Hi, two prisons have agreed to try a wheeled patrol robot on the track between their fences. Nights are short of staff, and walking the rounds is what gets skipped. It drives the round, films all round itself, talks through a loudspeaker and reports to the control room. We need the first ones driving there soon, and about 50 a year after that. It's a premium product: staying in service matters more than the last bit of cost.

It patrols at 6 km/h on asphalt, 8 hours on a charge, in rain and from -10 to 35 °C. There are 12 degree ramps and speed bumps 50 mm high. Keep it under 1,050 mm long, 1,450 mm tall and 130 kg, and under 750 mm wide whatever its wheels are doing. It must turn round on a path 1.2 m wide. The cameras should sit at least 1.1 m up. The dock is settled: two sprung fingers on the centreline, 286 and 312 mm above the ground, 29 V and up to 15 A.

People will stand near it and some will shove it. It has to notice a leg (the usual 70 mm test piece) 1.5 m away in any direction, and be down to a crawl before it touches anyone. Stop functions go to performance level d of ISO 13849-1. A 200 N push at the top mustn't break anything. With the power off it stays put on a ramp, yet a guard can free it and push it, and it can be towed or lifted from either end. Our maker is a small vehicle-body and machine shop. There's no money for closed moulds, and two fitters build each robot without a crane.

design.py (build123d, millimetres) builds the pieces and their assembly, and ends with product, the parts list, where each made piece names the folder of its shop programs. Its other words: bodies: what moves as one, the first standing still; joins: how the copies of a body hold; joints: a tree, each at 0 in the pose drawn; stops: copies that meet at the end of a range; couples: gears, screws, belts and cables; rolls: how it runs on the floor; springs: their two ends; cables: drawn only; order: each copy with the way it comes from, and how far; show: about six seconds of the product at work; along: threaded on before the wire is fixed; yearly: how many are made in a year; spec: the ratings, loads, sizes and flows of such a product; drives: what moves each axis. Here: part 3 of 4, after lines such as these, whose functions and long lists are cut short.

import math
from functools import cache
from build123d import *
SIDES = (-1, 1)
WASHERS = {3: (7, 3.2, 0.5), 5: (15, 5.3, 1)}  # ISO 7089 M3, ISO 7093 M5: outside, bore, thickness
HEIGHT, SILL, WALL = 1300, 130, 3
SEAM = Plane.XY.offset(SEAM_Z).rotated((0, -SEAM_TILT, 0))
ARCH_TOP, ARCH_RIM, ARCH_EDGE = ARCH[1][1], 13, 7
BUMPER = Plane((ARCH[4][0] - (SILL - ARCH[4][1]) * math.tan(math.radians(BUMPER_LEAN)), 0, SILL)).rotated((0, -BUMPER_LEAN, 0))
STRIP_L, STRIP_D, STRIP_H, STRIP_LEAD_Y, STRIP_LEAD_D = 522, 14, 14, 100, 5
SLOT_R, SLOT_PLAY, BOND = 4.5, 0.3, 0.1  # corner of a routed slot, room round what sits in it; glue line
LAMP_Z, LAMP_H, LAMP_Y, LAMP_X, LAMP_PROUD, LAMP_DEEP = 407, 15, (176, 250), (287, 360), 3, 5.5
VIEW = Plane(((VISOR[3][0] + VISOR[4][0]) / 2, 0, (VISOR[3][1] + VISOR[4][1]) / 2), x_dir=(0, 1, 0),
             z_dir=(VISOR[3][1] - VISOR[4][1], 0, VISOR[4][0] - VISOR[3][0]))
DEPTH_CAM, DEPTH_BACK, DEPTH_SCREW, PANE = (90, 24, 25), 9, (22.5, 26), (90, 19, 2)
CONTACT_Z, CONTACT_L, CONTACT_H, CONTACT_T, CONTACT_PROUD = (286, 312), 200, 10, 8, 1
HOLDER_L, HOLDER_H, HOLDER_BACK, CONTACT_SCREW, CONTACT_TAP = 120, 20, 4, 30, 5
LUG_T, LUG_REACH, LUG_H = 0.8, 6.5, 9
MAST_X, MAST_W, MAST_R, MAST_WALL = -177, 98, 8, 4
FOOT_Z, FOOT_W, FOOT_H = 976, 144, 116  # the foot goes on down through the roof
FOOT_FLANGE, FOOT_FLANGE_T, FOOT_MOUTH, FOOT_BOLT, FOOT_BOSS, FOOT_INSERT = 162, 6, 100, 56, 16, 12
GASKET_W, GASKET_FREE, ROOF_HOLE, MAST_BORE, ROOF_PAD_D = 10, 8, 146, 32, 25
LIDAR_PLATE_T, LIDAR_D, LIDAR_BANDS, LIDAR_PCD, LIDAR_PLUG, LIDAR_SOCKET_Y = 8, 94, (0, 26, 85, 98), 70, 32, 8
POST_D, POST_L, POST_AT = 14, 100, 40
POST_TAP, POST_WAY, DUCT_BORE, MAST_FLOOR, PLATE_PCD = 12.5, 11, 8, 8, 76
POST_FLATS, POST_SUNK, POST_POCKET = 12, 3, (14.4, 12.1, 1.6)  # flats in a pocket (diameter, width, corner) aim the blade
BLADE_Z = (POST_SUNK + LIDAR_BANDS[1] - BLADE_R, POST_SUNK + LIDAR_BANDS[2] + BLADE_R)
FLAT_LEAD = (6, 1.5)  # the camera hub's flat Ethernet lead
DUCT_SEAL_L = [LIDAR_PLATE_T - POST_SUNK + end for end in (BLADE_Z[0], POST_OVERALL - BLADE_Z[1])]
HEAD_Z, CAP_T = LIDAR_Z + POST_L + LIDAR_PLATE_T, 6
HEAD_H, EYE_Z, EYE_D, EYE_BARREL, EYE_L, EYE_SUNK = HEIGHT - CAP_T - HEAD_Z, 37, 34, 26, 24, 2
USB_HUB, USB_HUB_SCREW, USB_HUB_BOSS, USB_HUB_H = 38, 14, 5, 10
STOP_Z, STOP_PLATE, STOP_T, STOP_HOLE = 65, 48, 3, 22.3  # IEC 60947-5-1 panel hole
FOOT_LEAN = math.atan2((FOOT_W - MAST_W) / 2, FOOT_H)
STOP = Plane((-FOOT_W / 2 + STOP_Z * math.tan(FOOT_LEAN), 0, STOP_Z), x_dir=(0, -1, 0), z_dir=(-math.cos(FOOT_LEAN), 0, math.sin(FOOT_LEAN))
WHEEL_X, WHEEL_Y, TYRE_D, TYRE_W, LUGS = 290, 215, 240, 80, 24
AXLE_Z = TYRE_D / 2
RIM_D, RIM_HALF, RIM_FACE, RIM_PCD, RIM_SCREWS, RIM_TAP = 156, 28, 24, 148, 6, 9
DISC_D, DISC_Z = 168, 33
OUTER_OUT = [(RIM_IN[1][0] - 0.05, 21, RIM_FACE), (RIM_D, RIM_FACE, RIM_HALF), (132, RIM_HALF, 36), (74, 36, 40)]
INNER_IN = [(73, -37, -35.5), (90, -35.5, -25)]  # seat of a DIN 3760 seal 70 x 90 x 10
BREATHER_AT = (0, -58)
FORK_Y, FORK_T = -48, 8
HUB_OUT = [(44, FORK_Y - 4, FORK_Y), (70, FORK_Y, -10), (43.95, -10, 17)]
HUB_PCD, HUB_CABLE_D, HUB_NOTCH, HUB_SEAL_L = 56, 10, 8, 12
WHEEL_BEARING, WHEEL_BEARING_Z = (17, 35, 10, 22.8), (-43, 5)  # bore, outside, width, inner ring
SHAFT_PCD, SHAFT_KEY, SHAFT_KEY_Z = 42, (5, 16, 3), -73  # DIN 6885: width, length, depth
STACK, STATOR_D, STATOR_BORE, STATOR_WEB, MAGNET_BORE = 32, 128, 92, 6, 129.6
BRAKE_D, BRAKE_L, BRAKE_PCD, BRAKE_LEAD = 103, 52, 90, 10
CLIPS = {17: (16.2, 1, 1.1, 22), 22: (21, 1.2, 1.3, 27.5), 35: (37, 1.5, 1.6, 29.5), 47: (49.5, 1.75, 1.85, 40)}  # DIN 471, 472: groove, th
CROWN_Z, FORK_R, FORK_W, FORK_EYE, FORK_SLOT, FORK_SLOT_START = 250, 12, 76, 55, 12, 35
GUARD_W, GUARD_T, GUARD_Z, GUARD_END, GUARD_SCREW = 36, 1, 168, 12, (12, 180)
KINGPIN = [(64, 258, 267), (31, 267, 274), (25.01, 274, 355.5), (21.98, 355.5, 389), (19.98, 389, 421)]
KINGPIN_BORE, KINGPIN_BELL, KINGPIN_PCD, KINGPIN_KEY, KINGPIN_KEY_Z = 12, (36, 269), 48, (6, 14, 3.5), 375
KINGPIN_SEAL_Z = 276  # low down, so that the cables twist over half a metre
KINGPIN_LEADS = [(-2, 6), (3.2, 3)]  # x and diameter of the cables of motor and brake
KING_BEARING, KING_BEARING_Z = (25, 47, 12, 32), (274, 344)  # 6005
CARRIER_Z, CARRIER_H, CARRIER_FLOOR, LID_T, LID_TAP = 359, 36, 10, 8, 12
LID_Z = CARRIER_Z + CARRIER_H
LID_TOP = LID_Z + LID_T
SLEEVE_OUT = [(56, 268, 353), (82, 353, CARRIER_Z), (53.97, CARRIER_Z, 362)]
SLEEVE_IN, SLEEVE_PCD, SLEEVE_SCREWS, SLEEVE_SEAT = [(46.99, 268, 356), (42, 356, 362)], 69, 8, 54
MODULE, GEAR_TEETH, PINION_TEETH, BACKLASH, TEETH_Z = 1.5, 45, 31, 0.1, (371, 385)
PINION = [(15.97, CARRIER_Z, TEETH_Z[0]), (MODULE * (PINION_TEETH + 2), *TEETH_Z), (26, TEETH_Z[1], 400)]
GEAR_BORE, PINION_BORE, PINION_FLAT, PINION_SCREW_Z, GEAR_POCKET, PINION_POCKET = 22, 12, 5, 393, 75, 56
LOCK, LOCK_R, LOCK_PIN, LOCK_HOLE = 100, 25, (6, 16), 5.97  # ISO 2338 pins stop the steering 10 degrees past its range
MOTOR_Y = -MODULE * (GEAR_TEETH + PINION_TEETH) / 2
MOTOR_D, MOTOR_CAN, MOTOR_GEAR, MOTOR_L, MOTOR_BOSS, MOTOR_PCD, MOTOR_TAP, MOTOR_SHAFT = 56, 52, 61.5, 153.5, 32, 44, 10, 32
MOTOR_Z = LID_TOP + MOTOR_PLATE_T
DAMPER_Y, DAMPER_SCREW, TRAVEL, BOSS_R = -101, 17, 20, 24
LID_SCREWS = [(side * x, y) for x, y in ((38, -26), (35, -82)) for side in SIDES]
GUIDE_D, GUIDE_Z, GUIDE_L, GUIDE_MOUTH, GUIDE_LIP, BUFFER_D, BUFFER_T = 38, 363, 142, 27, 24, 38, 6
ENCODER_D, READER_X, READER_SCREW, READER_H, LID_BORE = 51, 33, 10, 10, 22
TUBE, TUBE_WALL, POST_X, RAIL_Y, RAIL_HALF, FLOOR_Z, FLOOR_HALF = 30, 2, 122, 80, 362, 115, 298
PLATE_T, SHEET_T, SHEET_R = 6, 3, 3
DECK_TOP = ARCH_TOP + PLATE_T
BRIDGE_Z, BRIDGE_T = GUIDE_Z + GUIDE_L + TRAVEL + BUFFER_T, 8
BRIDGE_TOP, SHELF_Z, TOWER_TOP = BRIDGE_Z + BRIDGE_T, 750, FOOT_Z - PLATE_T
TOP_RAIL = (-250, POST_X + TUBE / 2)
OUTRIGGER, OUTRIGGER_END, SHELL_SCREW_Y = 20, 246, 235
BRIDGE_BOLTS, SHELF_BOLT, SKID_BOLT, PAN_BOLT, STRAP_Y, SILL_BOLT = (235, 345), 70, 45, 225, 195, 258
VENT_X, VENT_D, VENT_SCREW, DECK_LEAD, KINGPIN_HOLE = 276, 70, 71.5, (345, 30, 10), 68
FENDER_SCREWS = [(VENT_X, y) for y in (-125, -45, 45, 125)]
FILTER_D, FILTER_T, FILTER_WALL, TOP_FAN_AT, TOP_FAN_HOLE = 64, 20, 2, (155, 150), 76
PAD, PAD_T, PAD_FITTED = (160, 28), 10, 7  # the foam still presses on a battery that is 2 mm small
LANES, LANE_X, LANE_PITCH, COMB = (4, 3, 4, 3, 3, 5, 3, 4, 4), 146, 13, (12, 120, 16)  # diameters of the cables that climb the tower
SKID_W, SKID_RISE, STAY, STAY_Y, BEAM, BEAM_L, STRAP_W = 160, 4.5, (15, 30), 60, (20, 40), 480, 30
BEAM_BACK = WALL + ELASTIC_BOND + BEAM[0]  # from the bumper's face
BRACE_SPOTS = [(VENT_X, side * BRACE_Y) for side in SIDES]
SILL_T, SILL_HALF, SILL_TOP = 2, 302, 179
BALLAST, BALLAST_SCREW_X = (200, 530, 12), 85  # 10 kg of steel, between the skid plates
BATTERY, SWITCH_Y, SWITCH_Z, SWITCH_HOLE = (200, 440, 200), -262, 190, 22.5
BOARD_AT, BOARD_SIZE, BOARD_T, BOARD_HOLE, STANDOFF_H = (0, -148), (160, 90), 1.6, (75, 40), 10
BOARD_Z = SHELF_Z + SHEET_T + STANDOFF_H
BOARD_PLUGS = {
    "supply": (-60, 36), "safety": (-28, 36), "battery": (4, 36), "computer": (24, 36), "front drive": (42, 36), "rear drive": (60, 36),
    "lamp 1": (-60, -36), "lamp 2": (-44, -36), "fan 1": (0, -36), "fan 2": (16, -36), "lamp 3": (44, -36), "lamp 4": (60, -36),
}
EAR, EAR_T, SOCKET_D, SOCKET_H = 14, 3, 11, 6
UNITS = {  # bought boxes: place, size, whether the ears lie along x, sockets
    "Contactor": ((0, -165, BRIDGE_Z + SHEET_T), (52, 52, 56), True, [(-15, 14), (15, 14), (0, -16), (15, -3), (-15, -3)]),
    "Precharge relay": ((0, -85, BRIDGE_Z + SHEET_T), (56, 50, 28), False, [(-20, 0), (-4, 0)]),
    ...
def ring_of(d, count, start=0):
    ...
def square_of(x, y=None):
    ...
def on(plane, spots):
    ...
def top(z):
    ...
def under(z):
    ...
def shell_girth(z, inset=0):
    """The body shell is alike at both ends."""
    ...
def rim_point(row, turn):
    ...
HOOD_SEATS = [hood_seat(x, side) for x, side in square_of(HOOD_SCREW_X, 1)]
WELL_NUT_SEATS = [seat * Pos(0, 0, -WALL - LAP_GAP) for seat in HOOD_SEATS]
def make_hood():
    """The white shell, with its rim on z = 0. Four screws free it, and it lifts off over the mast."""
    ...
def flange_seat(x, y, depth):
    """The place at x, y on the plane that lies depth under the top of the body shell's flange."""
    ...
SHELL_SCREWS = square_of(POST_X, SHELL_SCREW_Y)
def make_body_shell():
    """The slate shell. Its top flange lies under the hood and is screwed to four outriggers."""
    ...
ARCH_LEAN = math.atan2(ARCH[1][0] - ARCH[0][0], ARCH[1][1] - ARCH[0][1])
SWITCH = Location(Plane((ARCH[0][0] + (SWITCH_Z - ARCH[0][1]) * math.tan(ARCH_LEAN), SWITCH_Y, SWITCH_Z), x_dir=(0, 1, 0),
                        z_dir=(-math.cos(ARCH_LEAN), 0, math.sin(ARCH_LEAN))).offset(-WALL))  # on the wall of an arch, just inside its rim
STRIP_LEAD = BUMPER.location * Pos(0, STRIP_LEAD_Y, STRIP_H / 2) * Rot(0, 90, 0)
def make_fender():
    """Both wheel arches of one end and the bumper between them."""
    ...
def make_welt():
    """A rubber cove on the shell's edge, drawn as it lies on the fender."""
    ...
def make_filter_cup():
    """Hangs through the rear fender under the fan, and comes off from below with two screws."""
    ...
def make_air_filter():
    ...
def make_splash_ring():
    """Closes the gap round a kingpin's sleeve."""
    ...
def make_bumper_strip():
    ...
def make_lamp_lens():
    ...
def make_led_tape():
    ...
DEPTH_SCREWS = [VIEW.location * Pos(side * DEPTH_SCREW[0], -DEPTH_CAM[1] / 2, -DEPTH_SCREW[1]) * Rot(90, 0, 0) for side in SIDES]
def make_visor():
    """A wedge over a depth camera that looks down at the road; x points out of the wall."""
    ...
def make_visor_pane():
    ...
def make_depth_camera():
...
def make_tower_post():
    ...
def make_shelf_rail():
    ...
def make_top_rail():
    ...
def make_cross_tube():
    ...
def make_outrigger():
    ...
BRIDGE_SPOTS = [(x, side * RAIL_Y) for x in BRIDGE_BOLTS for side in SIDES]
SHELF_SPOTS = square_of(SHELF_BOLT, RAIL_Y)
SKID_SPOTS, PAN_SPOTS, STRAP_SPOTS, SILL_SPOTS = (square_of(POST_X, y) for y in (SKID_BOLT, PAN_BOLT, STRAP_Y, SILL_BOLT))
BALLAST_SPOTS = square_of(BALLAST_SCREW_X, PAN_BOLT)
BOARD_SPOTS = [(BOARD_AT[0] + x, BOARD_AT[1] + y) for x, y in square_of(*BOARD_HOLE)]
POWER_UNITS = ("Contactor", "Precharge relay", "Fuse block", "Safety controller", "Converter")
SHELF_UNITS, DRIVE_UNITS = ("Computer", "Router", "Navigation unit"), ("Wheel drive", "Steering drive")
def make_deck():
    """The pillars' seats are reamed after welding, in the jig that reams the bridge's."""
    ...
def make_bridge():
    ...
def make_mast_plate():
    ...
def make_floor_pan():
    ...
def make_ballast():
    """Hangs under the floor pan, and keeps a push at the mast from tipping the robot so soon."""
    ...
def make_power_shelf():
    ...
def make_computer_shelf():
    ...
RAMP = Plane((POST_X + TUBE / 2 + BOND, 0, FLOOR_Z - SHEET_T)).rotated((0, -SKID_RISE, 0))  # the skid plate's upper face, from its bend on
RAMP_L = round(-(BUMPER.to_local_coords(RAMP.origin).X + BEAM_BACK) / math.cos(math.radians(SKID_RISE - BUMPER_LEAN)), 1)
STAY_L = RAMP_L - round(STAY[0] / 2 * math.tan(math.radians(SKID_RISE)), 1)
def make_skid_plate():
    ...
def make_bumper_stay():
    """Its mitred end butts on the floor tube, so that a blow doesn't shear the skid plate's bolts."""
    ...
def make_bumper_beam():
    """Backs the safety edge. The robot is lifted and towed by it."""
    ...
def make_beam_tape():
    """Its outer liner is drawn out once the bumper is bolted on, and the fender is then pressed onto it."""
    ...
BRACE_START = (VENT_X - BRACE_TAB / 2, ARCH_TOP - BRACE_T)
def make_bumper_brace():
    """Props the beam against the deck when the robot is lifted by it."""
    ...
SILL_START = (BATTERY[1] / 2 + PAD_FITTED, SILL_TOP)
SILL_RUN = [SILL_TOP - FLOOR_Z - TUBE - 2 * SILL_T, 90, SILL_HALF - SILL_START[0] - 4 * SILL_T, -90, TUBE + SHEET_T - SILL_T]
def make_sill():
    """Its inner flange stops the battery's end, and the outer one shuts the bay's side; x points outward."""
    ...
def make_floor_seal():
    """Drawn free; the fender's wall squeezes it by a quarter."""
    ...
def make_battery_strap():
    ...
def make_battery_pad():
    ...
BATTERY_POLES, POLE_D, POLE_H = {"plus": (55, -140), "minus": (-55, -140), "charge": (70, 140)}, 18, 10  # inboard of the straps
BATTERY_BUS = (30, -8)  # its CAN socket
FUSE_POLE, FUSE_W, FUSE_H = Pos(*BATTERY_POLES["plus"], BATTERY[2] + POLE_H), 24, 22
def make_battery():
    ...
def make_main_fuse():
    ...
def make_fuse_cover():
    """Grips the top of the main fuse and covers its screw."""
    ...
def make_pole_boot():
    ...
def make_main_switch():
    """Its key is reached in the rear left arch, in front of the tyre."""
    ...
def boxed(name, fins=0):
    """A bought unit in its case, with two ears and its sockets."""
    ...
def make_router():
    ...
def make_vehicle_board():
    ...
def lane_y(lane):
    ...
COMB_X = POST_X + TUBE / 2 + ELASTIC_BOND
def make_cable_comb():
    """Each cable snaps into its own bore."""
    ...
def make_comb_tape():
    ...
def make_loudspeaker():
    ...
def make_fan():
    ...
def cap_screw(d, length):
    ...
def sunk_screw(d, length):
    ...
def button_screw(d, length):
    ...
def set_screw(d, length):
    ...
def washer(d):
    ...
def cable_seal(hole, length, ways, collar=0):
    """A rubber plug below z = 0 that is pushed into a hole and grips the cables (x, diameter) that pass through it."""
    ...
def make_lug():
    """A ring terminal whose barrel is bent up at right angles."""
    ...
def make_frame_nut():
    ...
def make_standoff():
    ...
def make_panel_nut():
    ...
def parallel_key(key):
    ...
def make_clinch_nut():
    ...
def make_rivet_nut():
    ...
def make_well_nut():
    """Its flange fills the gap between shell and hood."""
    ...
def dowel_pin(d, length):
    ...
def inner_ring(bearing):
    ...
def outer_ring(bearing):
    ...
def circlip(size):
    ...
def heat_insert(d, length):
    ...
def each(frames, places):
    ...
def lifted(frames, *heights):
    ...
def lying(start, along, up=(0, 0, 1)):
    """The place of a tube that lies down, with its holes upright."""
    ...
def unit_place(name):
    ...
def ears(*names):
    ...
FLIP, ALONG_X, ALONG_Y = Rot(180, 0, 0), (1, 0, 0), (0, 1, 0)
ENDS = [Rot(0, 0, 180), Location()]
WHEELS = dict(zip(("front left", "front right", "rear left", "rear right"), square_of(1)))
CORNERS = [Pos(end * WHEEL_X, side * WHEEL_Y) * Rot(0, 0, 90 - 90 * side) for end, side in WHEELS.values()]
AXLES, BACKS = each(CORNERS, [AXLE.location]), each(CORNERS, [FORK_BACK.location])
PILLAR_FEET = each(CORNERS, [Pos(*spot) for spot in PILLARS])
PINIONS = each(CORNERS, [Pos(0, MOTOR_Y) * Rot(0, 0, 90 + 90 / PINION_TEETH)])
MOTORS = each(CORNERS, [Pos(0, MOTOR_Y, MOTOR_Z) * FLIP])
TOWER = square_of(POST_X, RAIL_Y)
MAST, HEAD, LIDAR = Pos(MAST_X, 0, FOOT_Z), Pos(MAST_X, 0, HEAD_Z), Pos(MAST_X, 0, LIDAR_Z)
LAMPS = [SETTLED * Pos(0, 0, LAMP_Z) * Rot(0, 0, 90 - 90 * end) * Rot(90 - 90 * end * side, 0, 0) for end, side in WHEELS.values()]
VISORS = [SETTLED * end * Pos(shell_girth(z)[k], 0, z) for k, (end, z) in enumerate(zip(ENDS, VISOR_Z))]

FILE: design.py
CONTACTS = [Location(Plane.YZ.offset(shell_girth(z)[1] + CONTACT_PROUD - CONTACT_T)) * Pos(0, z) for z in CONTACT_Z]
OUTRIGGERS = [flange_seat(x, math.copysign(RAIL_Y + TUBE / 2, y), WALL + 1 + OUTRIGGER / 2) * lying((0, 0, 0), (0, y, 0)) for x, y in SHELL_SCREWS]
NUTS = on(under(FLOOR_Z), SKID_SPOTS + PAN_SPOTS) + on(top(FLOOR_Z + TUBE), STRAP_SPOTS + SILL_SPOTS) + each(ENDS, on(top(BRIDGE_Z), BRIDGE_SPOTS))
NUTS += on(top(BRIDGE_Z), SHELF_SPOTS) + on(top(SHELF_Z), SHELF_SPOTS)
GRIPS = {"skid": [2 * SHEET_T] * 4, "pan": [SHEET_T] * 4, "strap": [SHEET_T] * 4, "sill": [SILL_T] * 4, "bridge": [BRIDGE_T] * 8,
         "power shelf": [SHEET_T] * 4, "computer shelf": [SHEET_T] * 4}
BOLTED = [(name, grip) for name, grips in GRIPS.items() for grip in grips]
BOLTS = [nut * Pos(0, 0, grip) for nut, (_, grip) in zip(NUTS, BOLTED)]
STAYS = [RAMP.location * lying((RAMP_L - STAY_L, side * STAY_Y, STAY[0] / 2), ALONG_X) for side in SIDES]
BEAM_AT = BUMPER.location * lying((BEAM[0] / 2 - BEAM_BACK, -BEAM_L / 2, BEAM[1] / 2), ALONG_Y, ALONG_X)
BEAM_FACE = BUMPER.location * Pos(BEAM[0] - BEAM_BACK, 0, BEAM[1] / 2) * Rot(0, 90, 0)
COMBS = [end * Pos(COMB_X, 0, SHELF_Z - TUBE / 2) for end in ENDS]
SILLS = [Rot(0, 0, 90 * side) for side in SIDES]
PADS = [Pos(0, side * STRAP_Y, FLOOR_Z + BATTERY[2] + PAD_FITTED) * FLIP for side in SIDES]
PADS += each(SILLS, [Location(Plane((SILL_START[0], 0, SILL_TOP - SILL_RUN[0] / 2), x_dir=ALONG_Y, z_dir=(-1, 0, 0)))])
FUSE, BOOTS = Pos(0, 0, FLOOR_Z) * FUSE_POLE, on(top(FLOOR_Z + BATTERY[2]), [BATTERY_POLES[name] for name in ("minus", "charge")])
SPEAKER, FANS = ENDS[0] * Pos(VENT_X, 0, DECK_TOP), [Pos(VENT_X, 0, DECK_TOP), Pos(*TOP_FAN_AT, SHELF_Z + SHEET_T)]
VENT_SCREWS, FILTER = [Pos(*spot) for spot in square_of(VENT_SCREW / 2)], Pos(VENT_X, 0, ARCH_TOP)
CLINCH_SEATS = ears(*POWER_UNITS, *SHELF_UNITS) + each(FANS[1:], VENT_SCREWS)
CAMERA_HUB = HEAD * Pos(0, 0, MAST_FLOOR + USB_HUB_BOSS)
MAST_SEATS = each([MAST], on(under(0), FOOT_BOLTS))
FOOT_SEATS, HEAD_SEATS = each([MAST], on(under(FOOT_H - MAST_FLOOR), PLATE_SPOTS)), each([HEAD], on(top(MAST_FLOOR), PLATE_SPOTS))
FENDER_SEATS = each(ENDS[:1], on(under(ARCH_TOP - WALL), FENDER_SCREWS)) + on(under(ARCH_TOP - WALL), FENDER_SCREWS[::3])
FILTER_SEATS, SHELL_SEATS = on(under(ARCH_TOP - WALL - EAR_T), FENDER_SCREWS[1:3]), [flange_seat(x, y, 0) for x, y in SHELL_SCREWS]
POST_SEATS = each([LIDAR], [Pos(*at) * face.location for face in (under(-LIDAR_PLATE_T), top(POST_L + LIDAR_PLATE_T)) for at in SCREWED_POSTS])
POST_FEET = each(lifted([LIDAR], -POST_SUNK), POST_PLACES)
LIDAR_PLATES = each([LIDAR], [Pos(0, 0, -LIDAR_PLATE_T), Pos(0, 0, POST_L + LIDAR_PLATE_T) * Rot(0, 0, 90) * FLIP])
HOLDER_SEATS, LUGS_AT = each(CONTACTS, on(under(-HOLDER_BACK), CONTACT_SPOTS)), [place * turn * FLIP for place, turn in zip(CONTACTS, ENDS)]

if __name__ == "__main__":
    tyre, rim, outer_cover, inner_cover, hub, shaft = make_tyre(), make_rim(), make_outer_cover(), make_inner_cover(), make_stator_hub(), make_wheel_shaft()

    stator, winding, magnets, seal, wheel_spacer = make_wheel_stator(), make_wheel_winding(), make_magnet_ring(), make_wheel_seal(), make_wheel_spacer()
    brake_body, brake_rotor, fork, kingpin, motor_plate = make_brake_body(), make_brake_rotor(), make_fork(), make_kingpin(), make_motor_plate()
    sleeve, kingpin_spacer, gear, pinion, carrier, lid = make_kingpin_sleeve(), make_kingpin_spacer(), make_steering_gear(), make_pinion(), make_carrier(), make_carrier_lid()
    gearbox, motor, motor_shaft, encoder_ring, reader = make_steering_gearbox(), make_steering_motor(), make_steering_motor_shaft(), make_encoder_ring(), make_encoder_reader()
    pillar, guide, bush, buffer, spring, damper, damper_rod = make_pillar(), make_guide(), make_bush(), make_buffer(), make_spring(), make_damper_body(), make_damper_rod()
    floor_tube, leg, lower_rail, strut, upper_rail = make_floor_tube(), make_leg(), make_lower_rail(), make_strut(), make_upper_rail()
    tower_post, shelf_rail, top_rail, cross_tube, outrigger = make_tower_post(), make_shelf_rail(), make_top_rail(), make_cross_tube(), make_outrigger()
    deck, bridge, skid, strap, fender, strip = make_deck(), make_bridge(), make_skid_plate(), make_battery_strap(), make_fender(), make_bumper_strip()
    lens, tape, visor, pane, depth_camera, contact = make_lamp_lens(), make_led_tape(), make_visor(), make_visor_pane(), make_depth_camera(), make_charge_contact()
    post, camera, camera_lens, wheel_drive, steering_drive = make_mast_post(), make_camera(), make_camera_lens(), boxed("Wheel drive"), boxed("Steering drive")
    frame_nut, standoff, clinch_nut, rivet_nut, panel_nut = make_frame_nut(), make_standoff(), make_clinch_nut(), make_rivet_nut(), make_panel_nut()
    tyre_ring, breather, brake_lever, cable_guard, ball_bush = make_tyre_ring(), make_breather(), make_brake_lever(), make_cable_guard(), make_ball_bush()
    guide_spacer, stay, beam, sill, floor_seal, welt = make_guide_spacer(), make_bumper_stay(), make_bumper_beam(), make_sill(), make_floor_seal(), make_welt()
    dowel, stop_pin, well_nut, roof_pad, boot, fan = dowel_pin(5, 12), dowel_pin(*LOCK_PIN), make_well_nut(), make_roof_pad(), make_pole_boot(), make_fan()
    wheel_inner, wheel_outer, king_inner, king_outer = inner_ring(WHEEL_BEARING), outer_ring(WHEEL_BEARING), inner_ring(KING_BEARING), outer_ring(KING_BEARING)
    clips, shaft_key, kingpin_key = {size: circlip(size) for size in CLIPS}, parallel_key(SHAFT_KEY), parallel_key(KINGPIN_KEY)
    lidar_plate, camera_nut, insert, foot_insert = make_lidar_plate(), make_camera_nut(), heat_insert(3, 5), heat_insert(6, FOOT_INSERT)
    splash_ring, comb, holder, lug = make_splash_ring(), make_cable_comb(), make_contact_holder(), make_lug()
    beam_bush, beam_tape, comb_tape = cable_seal(STRIP_LEAD_D, BEAM[0], [(0, 3)], 2), make_beam_tape(), make_comb_tape()
    lead_bush, hub_seal = cable_seal(DECK_LEAD[2], PLATE_T, [(0, 3)], 2), cable_seal(HUB_CABLE_D, HUB_SEAL_L, [(0, KINGPIN_LEADS[0][1])])
    kingpin_seal, pad, brace = cable_seal(KINGPIN_BORE, 10, KINGPIN_LEADS), make_battery_pad(), make_bumper_brace()

    assembly = Compound(children=[
        *[lying((side * POST_X, -FLOOR_HALF, FLOOR_Z + TUBE / 2), ALONG_Y) * floor_tube for side in SIDES],  # Floor tube
        *[place * leg for place in on(top(FLOOR_Z + TUBE), TOWER)],  # Leg
        *[lying((-RAIL_HALF, side * RAIL_Y, DECK_TOP + TUBE / 2), ALONG_X) * lower_rail for side in SIDES],  # Lower rail
        *[place * strut for place in on(top(DECK_TOP + TUBE), TOWER + square_of(WHEEL_X, RAIL_Y))],  # Strut
        *[lying((-RAIL_HALF, side * RAIL_Y, BRIDGE_Z - TUBE / 2), ALONG_X) * upper_rail for side in SIDES],  # Upper rail
        *[place * tower_post for place in on(top(BRIDGE_Z), TOWER)],  # Tower post
        *[lying((-SHELF_RAIL_L / 2, side * RAIL_Y, SHELF_Z - TUBE / 2), ALONG_X) * shelf_rail for side in SIDES],  # Shelf rail
        *[lying((TOP_RAIL[0], side * RAIL_Y, TOWER_TOP - TUBE / 2), ALONG_X) * top_rail for side in SIDES],  # Top rail
        *[lying((x, TUBE / 2 - RAIL_Y, z - TUBE / 2), ALONG_Y) * cross_tube for x, z in ((-POST_X, SHELF_Z), (POST_X, SHELF_Z), (POST_X, TOWER_TOP))],  # Cross tube
        *[place * outrigger for place in OUTRIGGERS],  # Outrigger
        *[place * deck for place in lifted(ENDS, ARCH_TOP)],  # Deck
        Pos(MAST_X, 0, TOWER_TOP) * make_mast_plate(),  # Mast plate-1
        Pos(MAST_X, 0, TOWER_TOP) * FLIP * cable_seal(MAST_BORE, PLATE_T, [(0, MAST_BORE - 5)], 2),  # Mast grommet-1
        *[place * roof_pad for place in on(top(TOWER_TOP), TOWER[2:])],  # Roof pad
        *[flange_seat(x, y, WALL + 1) * rivet_nut for x, y in SHELL_SCREWS],  # Rivet nut
        *[place * bridge for place in lifted(ENDS, BRIDGE_Z)],  # Bridge
        Pos(0, 0, FLOOR_Z - SHEET_T) * make_floor_pan(),  # Floor pan-1
        Pos(0, 0, FLOOR_Z - SHEET_T - BALLAST[2]) * make_ballast(),  # Ballast-1
        *[place * sunk_screw(4, 12) for place in on(top(FLOOR_Z), BALLAST_SPOTS)],  # Ballast screw
        *[end * skid for end in ENDS],  # Skid plate
        *[place * stay for place in each(ENDS, STAYS)],  # Bumper stay
        *[end * BEAM_AT * beam for end in ENDS],  # Bumper beam
        *[end * Pos(0, y) * brace for end in ENDS for _, y in BRACE_SPOTS],  # Bumper brace
        *[place * button_screw(5, 10) for place in each(ENDS, on(under(BRACE_START[1]), BRACE_SPOTS))],  # Brace screw
        *[end * STRIP_LEAD * Pos(0, 0, -BEAM_BACK) * FLIP * beam_bush for end in ENDS],  # Beam bush
        *[end * BEAM_FACE * beam_tape for end in ENDS],  # Beam tape
        *[place * sill for place in SILLS],  # Sill
        *[end * Pos(POST_X + TUBE / 2, 0, FLOOR_Z + TUBE) * floor_seal for end in ENDS],  # Floor seal
        *[Pos(0, side * STRAP_Y) * strap for side in SIDES],  # Battery strap
        *[place * pad for place in PADS],  # Battery pad
        Pos(0, 0, BRIDGE_Z) * make_power_shelf(),  # Power shelf-1
        Pos(0, 0, SHELF_Z) * make_computer_shelf(),  # Computer shelf-1
        *[place * frame_nut for place in NUTS],  # Frame nut
        *[place * cap_screw(6, 20) for place in BOLTS],  # Frame bolt
        *[place * pillar for place in lifted(PILLAR_FEET, DECK_TOP)],  # Pillar
        *[place * buffer for place in lifted(PILLAR_FEET, DECK_TOP)],  # Rebound buffer
        *[place * buffer for place in lifted(PILLAR_FEET, BRIDGE_Z - BUFFER_T)],  # Bump buffer
        *[place * spring for place in lifted(PILLAR_FEET, LID_TOP)],  # Spring
        *[place * guide for place in lifted(PILLAR_FEET, GUIDE_Z)],  # Guide
        *[place * ball_bush for place in lifted(PILLAR_FEET, GUIDE_Z, GUIDE_Z + GUIDE_STACK[2])],  # Guide bush
        *[place * guide_spacer for place in lifted(PILLAR_FEET, GUIDE_Z + GUIDE_STACK[1])],  # Guide spacer
        *[corner * Pos(0, DAMPER_Y, BRIDGE_TOP) * damper for corner in CORNERS],  # Damper
        *[corner * Pos(0, DAMPER_Y, LID_TOP) * damper_rod for corner in CORNERS],  # Damper rod
        *[corner * Pos(side * DAMPER_SCREW, DAMPER_Y, BRIDGE_TOP + EAR_T) * cap_screw(4, 10) for corner in CORNERS for side in SIDES],  # Damper screw
        *[corner * carrier for corner in CORNERS],  # Carrier
        *[place * lid for place in lifted(CORNERS, LID_Z)],  # Carrier lid
        *[place * cap_screw(5, 16) for place in each(CORNERS, on(top(LID_TOP), LID_SCREWS))],  # Lid screw
        *[place * FLIP * stop_pin for place in each(CORNERS, on(top(LID_TOP), LID_PINS))],  # Lid stop pin
        *[corner * sleeve for corner in CORNERS],  # Kingpin sleeve
        *[place * sunk_screw(5, 16) for place in each(CORNERS, on(under(SLEEVE_OUT[1][1]), SLEEVE_SPOTS))],  # Sleeve screw
        *[place * king_outer for place in lifted(CORNERS, *KING_BEARING_Z)],  # Kingpin bearing outer ring
        *[place * king_inner for place in lifted(CORNERS, *KING_BEARING_Z)],  # Kingpin bearing inner ring
        *[place * kingpin_spacer for place in lifted(CORNERS, KING_BEARING_Z[0] + KING_BEARING[2])],  # Kingpin spacer
        *[place * FLIP * clips[47] for place in lifted(CORNERS, KING_BEARING_Z[0])],  # Sleeve circlip
        *[corner * kingpin for corner in CORNERS],  # Kingpin
        *[place * FLIP * kingpin_seal for place in lifted(CORNERS, KINGPIN_SEAL_Z)],  # Kingpin cable seal
        *[place * dowel for place in each(CORNERS, on(top(CROWN_Z + 2), KINGPIN_DOWELS))],  # Dowel
        *[corner * Pos(GEAR_BORE / 2 - KINGPIN_KEY[2], 0, KINGPIN_KEY_Z) * Rot(0, 90, 0) * kingpin_key for corner in CORNERS],  # Gear key
        *[corner * gear for corner in CORNERS],  # Steering gear
        *[corner * Pos(*GEAR_PIN, TEETH_Z[1] - LOCK_PIN[1] / 2) * stop_pin for corner in CORNERS],  # Gear stop pin
        *[place * clips[22] for place in lifted(CORNERS, TEETH_Z[1])],  # Gear circlip
        *[corner * Pos(0, MOTOR_Y, CARRIER_Z + CARRIER_FLOOR) * bush for corner in CORNERS],  # Pinion bush
        *[place * motor_plate for place in lifted(CORNERS, LID_TOP)],  # Motor plate
        *[place * cap_screw(5, 12) for place in each(CORNERS, on(top(MOTOR_Z), MOTOR_PLATE_SPOTS))],  # Motor plate screw
        *[place * gearbox for place in MOTORS],  # Steering gearbox
        *[place * motor for place in MOTORS],  # Steering motor
        *[corner * Pos(x, y, LID_TOP) * FLIP * cap_screw(5, 12) for corner in CORNERS for x, y in MOTOR_SPOTS],  # Motor screw
        *[place * FLIP * motor_shaft for place in lifted(PINIONS, MOTOR_Z)],  # Steering motor shaft
        *[place * pinion for place in PINIONS],  # Pinion
        *[place * Plane.YZ.offset(PINION[-1][0] / 2).location * Pos(0, PINION_SCREW_Z) * set_screw(5, 8) for place in PINIONS],  # Pinion set screw
        *[place * encoder_ring for place in lifted(CORNERS, LID_TOP)],  # Encoder ring
        *[place * Plane.YZ.offset(16).location * set_screw(4, 6) for place in lifted(CORNERS, LID_TOP + 14)],  # Encoder set screw
        *[place * reader for place in lifted(CORNERS, LID_TOP)],  # Encoder reader
        *[place * cap_screw(3, 16) for place in each(CORNERS, on(top(LID_TOP + READER_H), READER_SPOTS))],  # Reader screw
        *[corner * fork for corner in CORNERS],  # Fork
        *[place * sunk_screw(6, 16) for place in each(CORNERS, on(under(CROWN_Z), KINGPIN_SPOTS))],  # Fork screw
        *[corner * Rot(0, 0, 90) * cable_guard for corner in CORNERS],  # Cable guard
        *[place * button_screw(4, 8) for place in each(AXLES, on(top(FORK_Y + GUARD_T), GUARD_SPOTS))],  # Guard screw
        *[axle * hub for axle in AXLES],  # Stator hub
        *[axle * Pos(*HUB_CABLE, HUB_OUT[1][2]) * hub_seal for axle in AXLES],  # Hub cable seal
        *[place * sunk_screw(6, 20) for place in each(CORNERS, on(FORK_BACK, HUB_SPOTS))],  # Hub screw
        *[place * wheel_outer for place in lifted(AXLES, *WHEEL_BEARING_Z)],  # Wheel bearing outer ring
        *[place * wheel_inner for place in lifted(AXLES, *WHEEL_BEARING_Z)],  # Wheel bearing inner ring
        *[place * wheel_spacer for place in lifted(AXLES, WHEEL_BEARING_Z[0] + WHEEL_BEARING[2])],  # Wheel spacer
        *[place * FLIP * clips[35] for place in lifted(AXLES, WHEEL_BEARING_Z[0])],  # Hub circlip
        *[place * FLIP * clips[17] for place in lifted(AXLES, WHEEL_BEARING_Z[0])],  # Shaft circlip
        *[axle * stator for axle in AXLES],  # Wheel motor stator
        *[axle * winding for axle in AXLES],  # Wheel motor winding
        *[axle * magnets for axle in AXLES],  # Wheel motor magnet ring
        *[place * cap_screw(6, 16) for place in each(AXLES, on(top(HUB_OUT[1][2] + STATOR_WEB), HUB_SPOTS))],  # Stator screw
        *[axle * shaft for axle in AXLES],  # Wheel shaft
        *[axle * rim for axle in AXLES],  # Rim
        *[axle * tyre for axle in AXLES],  # Tyre
        *[axle * outer_cover for axle in AXLES],  # Outer wheel cover
        *[place * sunk_screw(3, 10) for place in each(AXLES, on(top(RIM_HALF), COVER_SPOTS))],  # Cover screw
        *[place * tyre_ring for place in lifted(AXLES, RIM_HALF)],  # Tyre ring
        *[axle * inner_cover for axle in AXLES],  # Inner wheel cover
        *[place * seal for place in lifted(AXLES, INNER_IN[1][1])],  # Wheel seal
        *[axle * Pos(*BREATHER_AT, -DISC_Z) * FLIP * breather for axle in AXLES],  # Breather
        *[place * sunk_screw(4, 16) for place in each(AXLES, on(top(DISC_Z), RIM_SPOTS))],  # Outer rim screw
        *[place * sunk_screw(4, 12) for place in each(AXLES, on(under(-DISC_Z), RIM_SPOTS))],  # Inner rim screw
        *[place * sunk_screw(6, 16) for place in each(AXLES, on(top(OUTER_OUT[-1][2]), SHAFT_SPOTS))],  # Wheel screw
        *[axle * Pos(7 - SHAFT_KEY[2], 0, SHAFT_KEY_Z) * Rot(0, 90, 0) * shaft_key for axle in AXLES],  # Brake key
        *[back * brake_body for back in BACKS],  # Brake
        *[back * brake_rotor for back in BACKS],  # Brake rotor
        *[back * brake_lever for back in BACKS],  # Brake lever
        *[back * Pos(x, -y, BRAKE_L) * cap_screw(5, 60) for back in BACKS for x, y in BRAKE_SPOTS],  # Brake screw
        Pos(0, 0, FLOOR_Z) * make_battery(),  # Battery-1
        FUSE * make_main_fuse(),  # Main fuse-1
        FUSE * Pos(0, 0, FUSE_H) * cap_screw(6, 30),  # Pole screw-1
        FUSE * make_fuse_cover(),  # Fuse cover-1
        *[place * boot for place in BOOTS],  # Pole boot
        SWITCH * make_main_switch(),  # Main switch-1
        ENDS[0] * SWITCH * FLIP * cable_seal(SWITCH_HOLE, 2 * WALL, [], 2),  # Blanking plug-1
        unit_place("Contactor") * boxed("Contactor"),  # Contactor-1
        unit_place("Precharge relay") * boxed("Precharge relay"),  # Precharge relay-1
        unit_place("Safety controller") * boxed("Safety controller"),  # Safety controller-1
        unit_place("Fuse block") * boxed("Fuse block"),  # Fuse block-1
        unit_place("Converter") * boxed("Converter"),  # Converter-1
        unit_place("Computer") * boxed("Computer", 13),  # Computer-1
        unit_place("Router") * make_router(),  # Router-1
        unit_place("Navigation unit") * boxed("Navigation unit"),  # Navigation unit-1
        *[end * unit_place("Wheel drive") * wheel_drive for end in ENDS],  # Wheel drive
        *[end * unit_place("Steering drive") * steering_drive for end in ENDS],  # Steering drive
        *[place * FLIP * clinch_nut for place in lifted(CLINCH_SEATS, -SHEET_T)],  # Clinch nut
        *[place * cap_screw(4, 10) for place in lifted(ears(*POWER_UNITS, *SHELF_UNITS), EAR_T)],  # Unit screw
        *[place * cap_screw(4, 10) for place in lifted(each(ENDS, ears(*DRIVE_UNITS)), EAR_T)],  # Drive screw
        Pos(*BOARD_AT, BOARD_Z) * make_vehicle_board(),  # Vehicle board-1
        *[place * standoff for place in on(top(SHELF_Z + SHEET_T), BOARD_SPOTS)],  # Standoff
        *[place * FLIP * cap_screw(3, 6) for place in on(top(SHELF_Z), BOARD_SPOTS)],  # Standoff screw
        *[place * cap_screw(3, 6) for place in on(top(BOARD_Z + BOARD_T), BOARD_SPOTS)],  # Board screw
        SPEAKER * make_loudspeaker(),  # Loudspeaker-1
        *[SPEAKER * place * cap_screw(4, 8) for place in lifted(VENT_SCREWS, EAR_T)],  # Loudspeaker screw
        *[place * fan for place in FANS],  # Fan
        *[place * cap_screw(4, 30) for place in each(FANS, lifted(VENT_SCREWS, 25))],  # Fan screw
        FILTER * make_filter_cup(),  # Filter cup-1
        FILTER * make_air_filter(),  # Air filter-1
        *[place * button_screw(5, 12) for place in FILTER_SEATS],  # Filter screw
        *[end * fender for end in ENDS],  # Fender
        *[place * washer(5) for place in FENDER_SEATS],  # Fender washer
        *[place * button_screw(5, 10) for place in lifted(FENDER_SEATS, WASHERS[5][2])],  # Fender screw
        *[place * splash_ring for place in lifted(CORNERS, ARCH_TOP)],  # Splash ring
        *[place * comb_tape for place in COMBS],  # Comb tape
        *[place * comb for place in COMBS],  # Cable comb
        *[end * Pos(*DECK_LEAD[:2], DECK_TOP) * lead_bush for end in ENDS],  # Lead bush
        *[end * BUMPER.location * Pos(BOND, 0) * strip for end in ENDS],  # Safety edge
        Location() * make_body_shell(),  # Body shell-1
        *[end * welt for end in ENDS],  # Welt
        *[place * well_nut for place in WELL_NUT_SEATS],  # Well nut
        *[place * washer(5) for place in SHELL_SEATS],  # Shell washer
        *[place * button_screw(5, 20) for place in lifted(SHELL_SEATS, WASHERS[5][2])],  # Shell screw
        *[place * lens for place in LAMPS],  # Lamp lens
        *[place * tape for place in LAMPS],  # LED tape
        *[place * visor for place in VISORS],  # Visor
        *[place * VIEW.offset(-PANE[2]).location * pane for place in VISORS],  # Visor pane
        *[place * depth_camera for place in VISORS],  # Depth camera
        *[place * cap_screw(3, 6) for place in lifted(each(VISORS, DEPTH_SCREWS), WALL)],  # Depth camera screw
        *[place * contact for place in CONTACTS],  # Charge contact
        *[place * holder for place in CONTACTS],  # Contact holder
        *[place * washer(3) for place in HOLDER_SEATS],  # Contact washer
        *[place * cap_screw(3, 8) for place in lifted(HOLDER_SEATS, WASHERS[3][2])],  # Contact screw
        *[place * lug for place in LUGS_AT],  # Contact lug
        *[place * cap_screw(3, 5) for place in lifted(LUGS_AT, LUG_T)],  # Lug screw
        SEAM.location * make_hood(),  # Hood-1
        *[place * button_screw(5, 20) for place in HOOD_SEATS],  # Hood screw
        MAST * Pos(0, 0, FOOT_FLANGE_T) * make_mast_gasket(),  # Mast gasket-1
        MAST * make_mast_foot(),  # Mast foot-1
        *[place * foot_insert for place in MAST_SEATS],  # Foot insert
        *[place * cap_screw(6, 16) for place in lifted(MAST_SEATS, PLATE_T)],  # Mast screw
        MAST * STOP.location * make_stop_plate(),  # Stop plate-1
        MAST * STOP.offset(STOP_T).location * make_stop_button(),  # Stop button-1
        *[place * FLIP * panel_nut for place in (SWITCH, MAST * STOP.offset(-MAST_WALL * math.cos(FOOT_LEAN)).location)],  # Panel nut
        *[place * lidar_plate for place in LIDAR_PLATES],  # Lidar plate
        *[place * washer(5) for place in FOOT_SEATS + HEAD_SEATS],  # Plate washer
        *[place * cap_screw(5, 16) for place in lifted(FOOT_SEATS + HEAD_SEATS, WASHERS[5][2])],  # Plate screw
        LIDAR * make_lidar_base(),  # Lidar base-1
        LIDAR * make_lidar_window(),  # Lidar window-1
        LIDAR * make_lidar_cap(),  # Lidar cap-1
        *[MAST * place * cap_screw(4, 14) for place in on(under(FOOT_H), LIDAR_SPOTS)],  # Lidar screw
        *[place * post for place in POST_FEET[:3]],  # Mast post
        POST_FEET[3] * make_duct_post(),  # Duct post-1
        POST_FEET[3] * under(BLADE_Z[0] - DUCT_SEAL_L[0]).location * duct_seal(DUCT_SEAL_L[0]),  # Lower duct seal-1
        POST_FEET[3] * top(BLADE_Z[1] + DUCT_SEAL_L[1]).location * duct_seal(DUCT_SEAL_L[1]),  # Upper duct seal-1
        *[place * cap_screw(6, 16) for place in POST_SEATS],  # Post screw
        HEAD * make_camera_head(),  # Camera head-1

        *[HEAD * eye * camera for eye in EYES],  # Camera
        *[HEAD * place * camera_lens for place in lifted(EYES, EYE_SUNK + 1.5)],  # Camera lens
        *[HEAD * place * FLIP * camera_nut for place in lifted(EYES, EYE_SUNK - MAST_WALL)],  # Camera nut
        CAMERA_HUB * make_camera_hub(),  # Camera hub-1
        *[CAMERA_HUB * place * cap_screw(3, 6) for place in on(top(BOARD_T), USB_HUB_SPOTS)],  # Hub board screw
        *[HEAD * place * insert for place in on(top(HEAD_H), CAP_SCREWS) + on(top(MAST_FLOOR + USB_HUB_BOSS), USB_HUB_SPOTS)],  # Head insert
        HEAD * Pos(0, 0, HEAD_H) * make_cap_gasket(),  # Cap gasket-1
        HEAD * Pos(0, 0, HEAD_H) * make_mast_cap(),  # Mast cap-1
        *[HEAD * place * sunk_screw(3, 10) for place in on(top(HEAD_H + CAP_T), CAP_SCREWS)],  # Cap screw
    ])


# ---- cables
TRUNK_Z, LOOP_Z, LOOP_STEP, PLUG_H = 407, 600, 10, 8
LANE_FOOT, LANE_TOP, LANE_STEP, MAST_LOOP_Z = 700, 835, 6, 905
SHAFT_X, END_X, BESIDE_Y, SLACK_Z = 204, 380, 213, 490  # ways between tower and bridge, past the carriers, past the power shelf


def spot(place, *local):
    return (place * Pos(*local)).position


def at_height(point, z):
    return Vector(point.X, point.Y, z)


def socket(name, k, end=Location()):
    _, size, _, sockets = UNITS[name]
    return spot(end * unit_place(name), *sockets[k], size[2] + SOCKET_H)


def plug(name):
    return spot(Pos(*BOARD_AT, BOARD_Z), *BOARD_PLUGS[name], BOARD_T + PLUG_H)


def pole(name):
    return Vector(*BATTERY_POLES[name], FLOOR_Z + BATTERY[2] + POLE_H)


def level(n):
    """The cables over the drives and the power shelf cross each other at these heights."""
    return LOOP_Z + n * LOOP_STEP


def over(start, end, z, *by):
    return [start, at_height(start, z), *[Vector(x, y, z) for x, y in by], at_height(end, z), end]


def in_lane(end, lane, z):
    """A point in a lane of the comb at the front (-1) or rear (1) end of the tower."""
    return Vector(end * LANE_X, end * lane_y(lane), z)


def from_end(way, end, lane):
    x, last = end * (LANE_X + LANE_STEP * (lane + 1)), way[-1]
    return way + [Vector(x, last.Y, last.Z), Vector(x, last.Y, max(last.Z + 40, level(4))), in_lane(end, lane, LANE_FOOT)]


def from_power_shelf(start, z, end, lane):
    foot = in_lane(end, lane, z)
    return [start, at_height(start, z), Vector(end * RAIL_Y, foot.Y, z), foot]


def to_computer_shelf(end, lane, target):
    head = in_lane(end, lane, LANE_TOP + LANE_STEP * lane)
    round_the_post = [Vector(end * (POST_X - TUBE), head.Y, head.Z)] if abs(target.Y) > RAIL_Y - TUBE / 2 else []
    return [head, *round_the_post, at_height(target, head.Z), target]


def riser(way, end, lane, target):
    return from_end(way, end, lane) + to_computer_shelf(end, lane, target)


def link(start, z, end, lane, target):
    return from_power_shelf(start, z, end, lane) + to_computer_shelf(end, lane, target)


def to_power_shelf(way, end, z, target):
    return way + over(Vector(end * SHAFT_X, way[-1].Y, way[-1].Z), target, z)


def cable(d, way, moving=(), finish="black rubber"):
    """A cable along the corners of a way, bent to more than three diameters; moving names the bodies of its first points."""
    bodies, through = [*moving] + ["frame"] * len(way), []
    for k, point in enumerate(way):
        before, after = ((way[j + 1] - way[j]).normalized() for j in (max(k - 1, 0), min(k, len(way) - 2)))
        reach = 3.3 * d * math.tan(math.radians(before.get_angle(after)) / 2)
        ends = [(point - before * reach, before), (point + after * reach, after)] if reach > 0.1 else [(point, after)]
        through += [[bodies[k], [round(v, 2) for v in p], [round(v, 3) for v in heading]] for p, heading in ends]
    return {"d": d, "finish": finish, "through": through}


def corner_cables(k, name):
    """Wheel motor and brake through the kingpin, then steering motor and encoder."""
    (end, side), corner, fork, carrier = WHEELS[name], CORNERS[k], f"{name} fork", f"{name} carrier"
    wheel_sockets, steering_sockets = ([socket(unit, n + (end == side), ENDS[end > 0]) for n in (0, 2)] for unit in DRIVE_UNITS)
    (motor_x, motor_d), (brake_x, brake_d) = KINGPIN_LEADS
    slot_y, crown_z = FORK_Y - FORK_T / 2 - 0.8, CROWN_Z + FORK_T / 2 + 0.8
    hub_z, brake_y = AXLE_Z + HUB_CABLE[1], FORK_Y - FORK_T - BRAKE_LEAD

    def up_the_kingpin(x, z, target):
        points = [spot(corner, x, y, height) for y, height in ((slot_y, crown_z), (0, crown_z), (0, KINGPIN[-1][2]), (0, SLACK_Z))]
        return points + [Vector(target.X, side * (WHEEL_Y - 10), z - 25), Vector(target.X, side * WHEEL_Y * 0.8, z), at_height(target, z), target]

    brake = [spot(corner, brake_x, y, z) for y, z in ((brake_y, AXLE_Z + BRAKE_D / 2), (brake_y, crown_z - 60), (slot_y, crown_z - 35))]
    lead = spot(MOTORS[k], MOTOR_CAN * 0.33 * end * side, 0, -MOTOR_L - 6)
    reader = [spot(corner, READER_X, y, z) for y, z in ((0, LID_TOP + READER_H), (0, SLACK_Z - 40), (-26, BRIDGE_TOP), (-150, level(0)))]
    return [
        cable(motor_d, [spot(corner, 0, 6, hub_z), spot(corner, 0, slot_y, hub_z)] + up_the_kingpin(motor_x, level(2), wheel_sockets[0]), [fork] * 5),
        cable(brake_d, brake + up_the_kingpin(brake_x, level(1), wheel_sockets[1]), [fork] * 6),
        cable(5, over(lead, steering_sockets[0], level(2)), [carrier]),
        cable(4, reader + [at_height(steering_sockets[1], level(0)), steering_sockets[1]], [carrier]),
    ]


def end_cables(k, name):
    """What runs from one end of the robot to the tower."""
    end, way = ENDS[k], SIDES[k]
    edge = [spot(STRIP_LEAD, 0, 0, z) for z in (BOND, -BEAM_BACK - 12)]
    edge.append(Vector(edge[1].X, STAY_Y, SILL + BEAM[1]))  # between the stay and the brace
    edge += [Vector(edge[1].X, DECK_LEAD[1], ARCH_TOP - 75), *[Vector(*DECK_LEAD[:2], z) for z in (ARCH_TOP - 30, TRUNK_Z - 12)]]
    eye = [spot(VISORS[k] * VIEW.location, 0, 0, -DEPTH_BACK - DEPTH_CAM[2] - back) for back in (0, 16)]
    eye.append(Vector(eye[1].X - 30 * way, 8 * way, min(eye[1].Z + 8, level(3))))
    bus = socket("Wheel drive", 5, end)
    cables = [
        cable(8, over(socket("Fuse block", 2 + k), socket("Wheel drive", 4, end), level(1))),
        cable(5, over(socket("Wheel drive", 6, end), socket("Steering drive", 4, end), level(0))),
        cable(5, over(socket("Wheel drive", 7, end), socket("Safety controller", 8 * k), level(0) - 4), finish="yellow plastic"),
        cable(4, riser([bus, at_height(bus, level(2))], way, 0, plug(f"{name} drive")), finish="purple plastic"),
        cable(3, to_power_shelf([spot(end, *point) for point in edge], way, level(2), socket("Safety controller", 2 + 4 * k)), finish="yellow plastic"),
        cable(4, riser(eye, way, 2, socket("Computer", 1 + 6 * k))),
    ]
    for n, side in enumerate(SIDES, 2 * k):
        tape = spot(LAMPS[n], *rim_point((0, *shell_girth(LAMP_Z, LAMP_DEEP)), math.radians(35)))
        past = [Vector(way * END_X, side * y, TRUNK_Z) for y in (LAMP_Y[0], RAIL_Y - TUBE)]
        cables.append(cable(3, riser([tape, *past], way, 3 + (side == way), plug(f"lamp {n + 1}"))))
    return cables


def mast_cables():
    def down(x, y, z):
        return [Vector(MAST_X + x, y, FOOT_Z + 20), Vector(MAST_X + x, y, z)]

    def to_safety(way, lane, z, k):
        return way + [in_lane(-1, lane, SHELF_Z + 40)] + from_power_shelf(socket("Safety controller", k), z, -1, lane)[::-1]

    outlet, data, hub_port = (USB_HUB_SCREW, USB_HUB_SCREW), socket("Computer", 2), socket("Computer", 3)
    hub = [spot(CAMERA_HUB, *point) for point in ((*outlet, USB_HUB_H), (*outlet, 30), (*DUCT_POST, 30))] + [spot(MAST, *DUCT_POST, FOOT_H - 30)]
    stop = [spot(MAST * STOP.offset(STOP_T).location, 0, 0, -back) for back in (30, 52)]
    lidar = [spot(LIDAR, 0, side * LIDAR_SOCKET_Y, -10) for side in SIDES]
    eyes = [[spot(HEAD * eye, 0, 0, -EYE_L), spot(HEAD, x, y, EYE_Z), spot(CAMERA_HUB, x, y, USB_HUB_H)] for eye, (x, y) in zip(EYES, ring_of(24, 4))]
    return [
        cable(6, over(lidar[1], data, MAST_LOOP_Z), finish="green plastic"),
        cable(4, to_safety([lidar[0], at_height(lidar[0], MAST_LOOP_Z)], 8, level(8), 3), finish="yellow plastic"),
        cable(FLAT_LEAD[1], hub + down(LIDAR_SOCKET_Y, 0, MAST_LOOP_Z + 15) + [at_height(hub_port, MAST_LOOP_Z + 15), hub_port]),
        cable(3, to_safety(stop + down(-LIDAR_SOCKET_Y, 0, MAST_LOOP_Z), 1, level(7), 1), finish="yellow plastic"),
        *[cable(2, way) for way in eyes],
    ]


def body_cables():
    switch_in, switch_out = (spot(SWITCH, side * 13, 0, 42 + POLE_H) for side in (1, -1))
    fuse, speaker, bus = spot(FUSE, 0, -FUSE_W / 2, 9), spot(SPEAKER, 0, -8, 40), Vector(*BATTERY_BUS, FLOOR_Z + BATTERY[2] + POLE_H)
    fan, top_fan = (spot(place, -40, -20, 12) for place in FANS)
    up = lambda start, z: [start, at_height(start, z)]
    beside = lambda start, z: Vector(start.X, math.copysign(BESIDE_Y, start.Y), z)
    round_the_shelf = lambda start, end, z: up(start, TRUNK_Z) + over(beside(start, TRUNK_Z), end, z)
    behind = lambda terminal, x: Vector(x, terminal.Y, terminal.Z + (terminal.X - x) * math.tan(ARCH_LEAN))
    knee = behind(switch_out, fuse.X - 15)
    red, yellow, purple = ({"finish": finish} for finish in ("red rubber", "yellow plastic", "purple plastic"))
    cables = [
        cable(10, [fuse, Vector(fuse.X, switch_in.Y, fuse.Z), behind(switch_in, fuse.X), switch_in], **red),
        cable(10, [switch_out, knee, at_height(knee, TRUNK_Z - 40)] + over(beside(knee, SLACK_Z), socket("Contactor", 1), level(4)), **red),
        cable(10, over(socket("Contactor", 0), socket("Fuse block", 0), level(4)), **red),
        cable(5, over(socket("Contactor", 3), socket("Fuse block", 1), level(2), (45, -140)), **red),
        cable(4, over(socket("Contactor", 4), socket("Precharge relay", 0), level(1), (-35, -150)), **red),
        cable(10, round_the_shelf(pole("minus"), socket("Fuse block", 5), level(4))),
        cable(8, round_the_shelf(pole("charge"), socket("Fuse block", 8), level(4))),
        cable(6, over(socket("Fuse block", 4), socket("Converter", 0), level(3))),
        cable(4, over(socket("Fuse block", 9), socket("Safety controller", 5), level(1), (-36, 83))),
        cable(4, over(socket("Contactor", 2), socket("Safety controller", 4), level(5)), **yellow),
        cable(3, over(socket("Precharge relay", 1), socket("Safety controller", 7), level(0)), **yellow),
        cable(3, link(socket("Safety controller", 9), level(7), 1, 1, plug("safety")), **yellow),
        cable(5, link(socket("Converter", 1), level(6), -1, 5, plug("supply"))),
        cable(5, link(socket("Converter", 2), level(6), 1, 5, socket("Computer", 8))),
        cable(4, riser(up(bus, TRUNK_Z - 24), 1, 7, plug("battery")), **purple),
        cable(4, over(plug("computer"), socket("Computer", 5), LANE_TOP - 5), **purple),
        cable(5, over(socket("Router", 0), socket("Computer", 4), LANE_TOP), finish="green plastic"),
        cable(4, over(socket("Navigation unit", 0), socket("Computer", 9), LANE_TOP)),
        cable(3, riser([fan], 1, 6, plug("fan 1"))),
        cable(3, [top_fan] + over(top_fan - Vector(17, 0, 0), plug("fan 2"), MAST_LOOP_Z - 10, (RAIL_Y, 0))),
        cable(4, riser(up(speaker, TRUNK_Z + 12), -1, 7, socket("Computer", 0))),
    ]
    for place, side, finish in zip(LUGS_AT, SIDES, ("black rubber", "red rubber")):
        lug, y = spot(place, LUG_REACH, 0, LUG_H), side * (RAIL_Y - TUBE - 10)
        way = [lug, lug - Vector(14, 0, 0), lug + Vector(-14, 0, 45), Vector(END_X, y, TRUNK_Z + 24)]
        cables.append(cable(4, to_power_shelf(way, 1, level(3), socket("Fuse block", 6 + (side > 0))), finish=finish))
    return cables


# ---- the product
def copies(name, count=1, group=0):
    """The names of one group's copies, where each group (a corner, an end) has count of them."""
    return [f"{name}-{group * count + n + 1}" for n in range(count)]


def put(names, way=None, travel=60):
    return {"put": names, **({"from": list(way), "travel": travel} if way else {})}


def put_by(names, *moves):
    return {"put": names, "path": [list(move) for move in moves]}


def group(name, *steps):
    return {"group": name, "steps": list(steps)}


ABOVE, BELOW = (0, 0, 1), (0, 0, -1)
CARRIER_SET = {
    "Carrier": 1, "Carrier lid": 1, "Lid screw": 4, "Lid stop pin": 2, "Kingpin sleeve": 1, "Sleeve screw": SLEEVE_SCREWS,
    "Kingpin bearing outer ring": 2, "Sleeve circlip": 1, "Guide": 2, "Guide bush": 4, "Guide spacer": 2, "Pinion bush": 1, "Motor plate": 1,
    "Motor plate screw": 4, "Steering gearbox": 1, "Steering motor": 1, "Motor screw": 4, "Encoder reader": 1, "Reader screw": 2, "Damper rod": 1,
}
PINION_SET = {"Pinion": 1, "Steering motor shaft": 1, "Pinion set screw": 1}
FORK_SET = {
    "Fork": 1, "Fork screw": 4, "Cable guard": 1, "Guard screw": 2, "Kingpin": 1, "Kingpin cable seal": 1, "Dowel": 2,
    "Kingpin bearing inner ring": 2, "Kingpin spacer": 1, "Gear key": 1, "Steering gear": 1, "Gear stop pin": 1, "Gear circlip": 1,
    "Encoder ring": 1, "Encoder set screw": 1, "Stator hub": 1, "Hub cable seal": 1, "Hub screw": 4, "Wheel bearing outer ring": 2,
    "Hub circlip": 1, "Wheel motor stator": 1, "Wheel motor winding": 1, "Stator screw": 4, "Brake": 1, "Brake screw": 3,
}
WHEEL_SET = {
    "Tyre": 1, "Tyre ring": 1, "Rim": 1, "Wheel motor magnet ring": 1, "Outer wheel cover": 1, "Inner wheel cover": 1, "Wheel seal": 1,
    "Breather": 1, "Cover screw": RIM_SCREWS, "Outer rim screw": RIM_SCREWS, "Inner rim screw": RIM_SCREWS, "Wheel shaft": 1, "Wheel screw": 4,
    "Wheel bearing inner ring": 2, "Wheel spacer": 1, "Shaft circlip": 1, "Brake key": 1, "Brake rotor": 1,
}
LINKS = {"carrier": CARRIER_SET, "pinion": PINION_SET, "fork": FORK_SET, "wheel": WHEEL_SET, "brake lever": {"Brake lever": 1}}
PER_CORNER = {name: count for link in LINKS.values() for name, count in link.items()} | {"Spring": 2, "Pillar": 2, "Rebound buffer": 2, "Bump buffer": 2}


def of_corner(k, *names):
    return [copy for name in names for copy in copies(name, PER_CORNER[name], k)]


def corner_groups(k, name):
    """The steering module and the wheel of one corner, each built on the bench."""
    own, side = lambda *names: of_corner(k, *names), WHEELS[name][1]
    out, inward, across = (0, side, 0), (0, -side, 0), (side, 0, 0)
    king, wheel = (list(zip(own(f"{kind} bearing outer ring"), own(f"{kind} bearing inner ring"))) for kind in ("Kingpin", "Wheel"))
    bushes = own("Guide bush")
    return [
        group(f"{name} kingpin", put(own("Kingpin")), put(own("Dowel"), BELOW), put(own("Kingpin cable seal"), BELOW)),
        group(f"{name} gear", put(own("Steering gear")), put(own("Gear stop pin"), ABOVE)),
        group(f"{name} lid", put(own("Carrier lid")), put(own("Lid stop pin"), BELOW)),
        *[group(f"{name} guide {n + 1}", put([guide]), *[put([copy], BELOW, GUIDE_L) for copy in (bushes[2 * n + 1], spacer, bushes[2 * n])])
          for n, (guide, spacer) in enumerate(zip(own("Guide"), own("Guide spacer")))],
        group(
            f"{name} steering motor",
            put(own("Motor plate")),
            put(own("Steering gearbox", "Steering motor", "Steering motor shaft"), ABOVE),
            put(own("Motor screw"), BELOW),
            put(own("Pinion"), BELOW),
            put(own("Pinion set screw"), PINIONS[k].x_axis.direction),
        ),
        group(
            f"{name} module",
            put(own("Kingpin sleeve")),
            put(list(king[1]), BELOW, 100),
            put(own("Kingpin spacer"), BELOW, 100),
            put(list(king[0]), BELOW),
            put(own("Sleeve circlip"), BELOW),
            put(own("Carrier"), ABOVE),
            put(own("Sleeve screw"), BELOW),
            put([f"@{name} kingpin"], BELOW, 170),
            put_by(own("Gear key"), (8 * side, 0, 0), (0, 0, 60)),
            put([f"@{name} gear"], ABOVE, 80),
            put(own("Gear circlip"), ABOVE),
            put(own("Pinion bush"), ABOVE, 80),
            put([f"@{name} guide {n}" for n in (1, 2)], ABOVE),
            put([f"@{name} lid"], ABOVE, GUIDE_L),
            put(own("Lid screw"), ABOVE, GUIDE_L),
            put(own("Encoder ring"), ABOVE, GUIDE_L),
            put(own("Encoder set screw"), across),
            put(own("Encoder reader"), ABOVE, GUIDE_L),
            put(own("Reader screw"), ABOVE, GUIDE_L),
        ),
        group(
            f"{name} rotor",
            put(own("Rim")),
            put(own("Wheel motor magnet ring"), inward),
            put(own("Outer wheel cover"), out),
            put(own("Cover screw"), out),
            put(own("Wheel shaft"), inward, 80),  # it runs in the bearings before the magnets reach the stator
            put(own("Wheel screw"), out),
        ),
        group(f"{name} sealed cover", put(own("Inner wheel cover")), put(own("Wheel seal"), out), put(own("Breather"), inward)),
        group(
            f"{name} hub motor",
            put(own("Stator hub")),
            put(list(wheel[1]), inward, 80),
            put(own("Wheel spacer"), inward, 80),
            put(list(wheel[0]), inward),
            put(own("Hub circlip"), inward),
            put(own("Hub cable seal"), out),
            put(own("Wheel motor stator", "Wheel motor winding"), out),
            put(own("Stator screw"), out),
            put([f"@{name} rotor"], out, 120),
            put(own("Shaft circlip"), inward),
            put([f"@{name} sealed cover"], inward, 70),
            put(own("Inner rim screw"), inward),
            put(own("Tyre"), out, 90),
            put(own("Tyre ring"), out),
            put(own("Outer rim screw"), out),
        ),
    ]


def wheel_steps(k, name):
    own, side = lambda *names: of_corner(k, *names), WHEELS[name][1]
    inward = (0, -side, 0)
    return [
        put_by(own("Cable guard"), (0, 10 * side, -10), (0, 150 * side, 0)),
        put(own("Guard screw"), (0, side, 0)),
        put([f"@{name} hub motor"], (0, side, 0), 200),
        put(own("Hub screw"), inward),
        put(own("Brake key"), (-side, 0, 0), 20),
        put(own("Brake", "Brake rotor", "Brake lever"), inward),
        put(own("Brake screw"), inward, 70),
    ]


def frame_steps(name, *holding):
    """Rivet nuts and their bolts go straight in, from the side where the tower is in the way."""
    steps = []
    for n in (n for n, (what, _) in enumerate(BOLTED) if what in holding):
        at, up, copy = NUTS[n].position, round(NUTS[n].z_axis.direction.Z), [f"{name}-{n + 1}"]
        steps.append(put_by(copy, (0, 0, 160), (0, math.copysign(300, at.Y), 0)) if abs(at.X) < POST_X else put(copy, (0, 0, up), 100))
    return steps


def end_steps(k, name):
    way, corners = SIDES[k], (2 * k, 2 * k + 1)
    return [
        group(
            f"{name} bridge",
            put([f"Bridge-{k + 1}"]),
            put([c for n in corners for c in of_corner(n, "Bump buffer")], BELOW),
            put([f"{unit}-{k + 1}" for unit in DRIVE_UNITS], ABOVE),
            put(copies("Drive screw", 4, k), ABOVE),
        ),
        put_by([f"@{name} bridge"], (0, 0, 120), (250 * way, 0, 0)),
        put([f"Safety edge-{k + 1}"], (way, 0, 0)),
        group(
            f"{name} bumper",
            put([f"Skid plate-{k + 1}"]),
            put(copies("Bumper stay", 2, k), ABOVE),
            put([f"Bumper beam-{k + 1}"], (way, 0, 0)),
            put(copies("Bumper brace", 2, k), ABOVE),
            put([f"Beam bush-{k + 1}"], -(ENDS[k] * STRIP_LEAD).z_axis.direction),
            put([f"Beam tape-{k + 1}"], (way, 0, 0)),
        ),
    ]
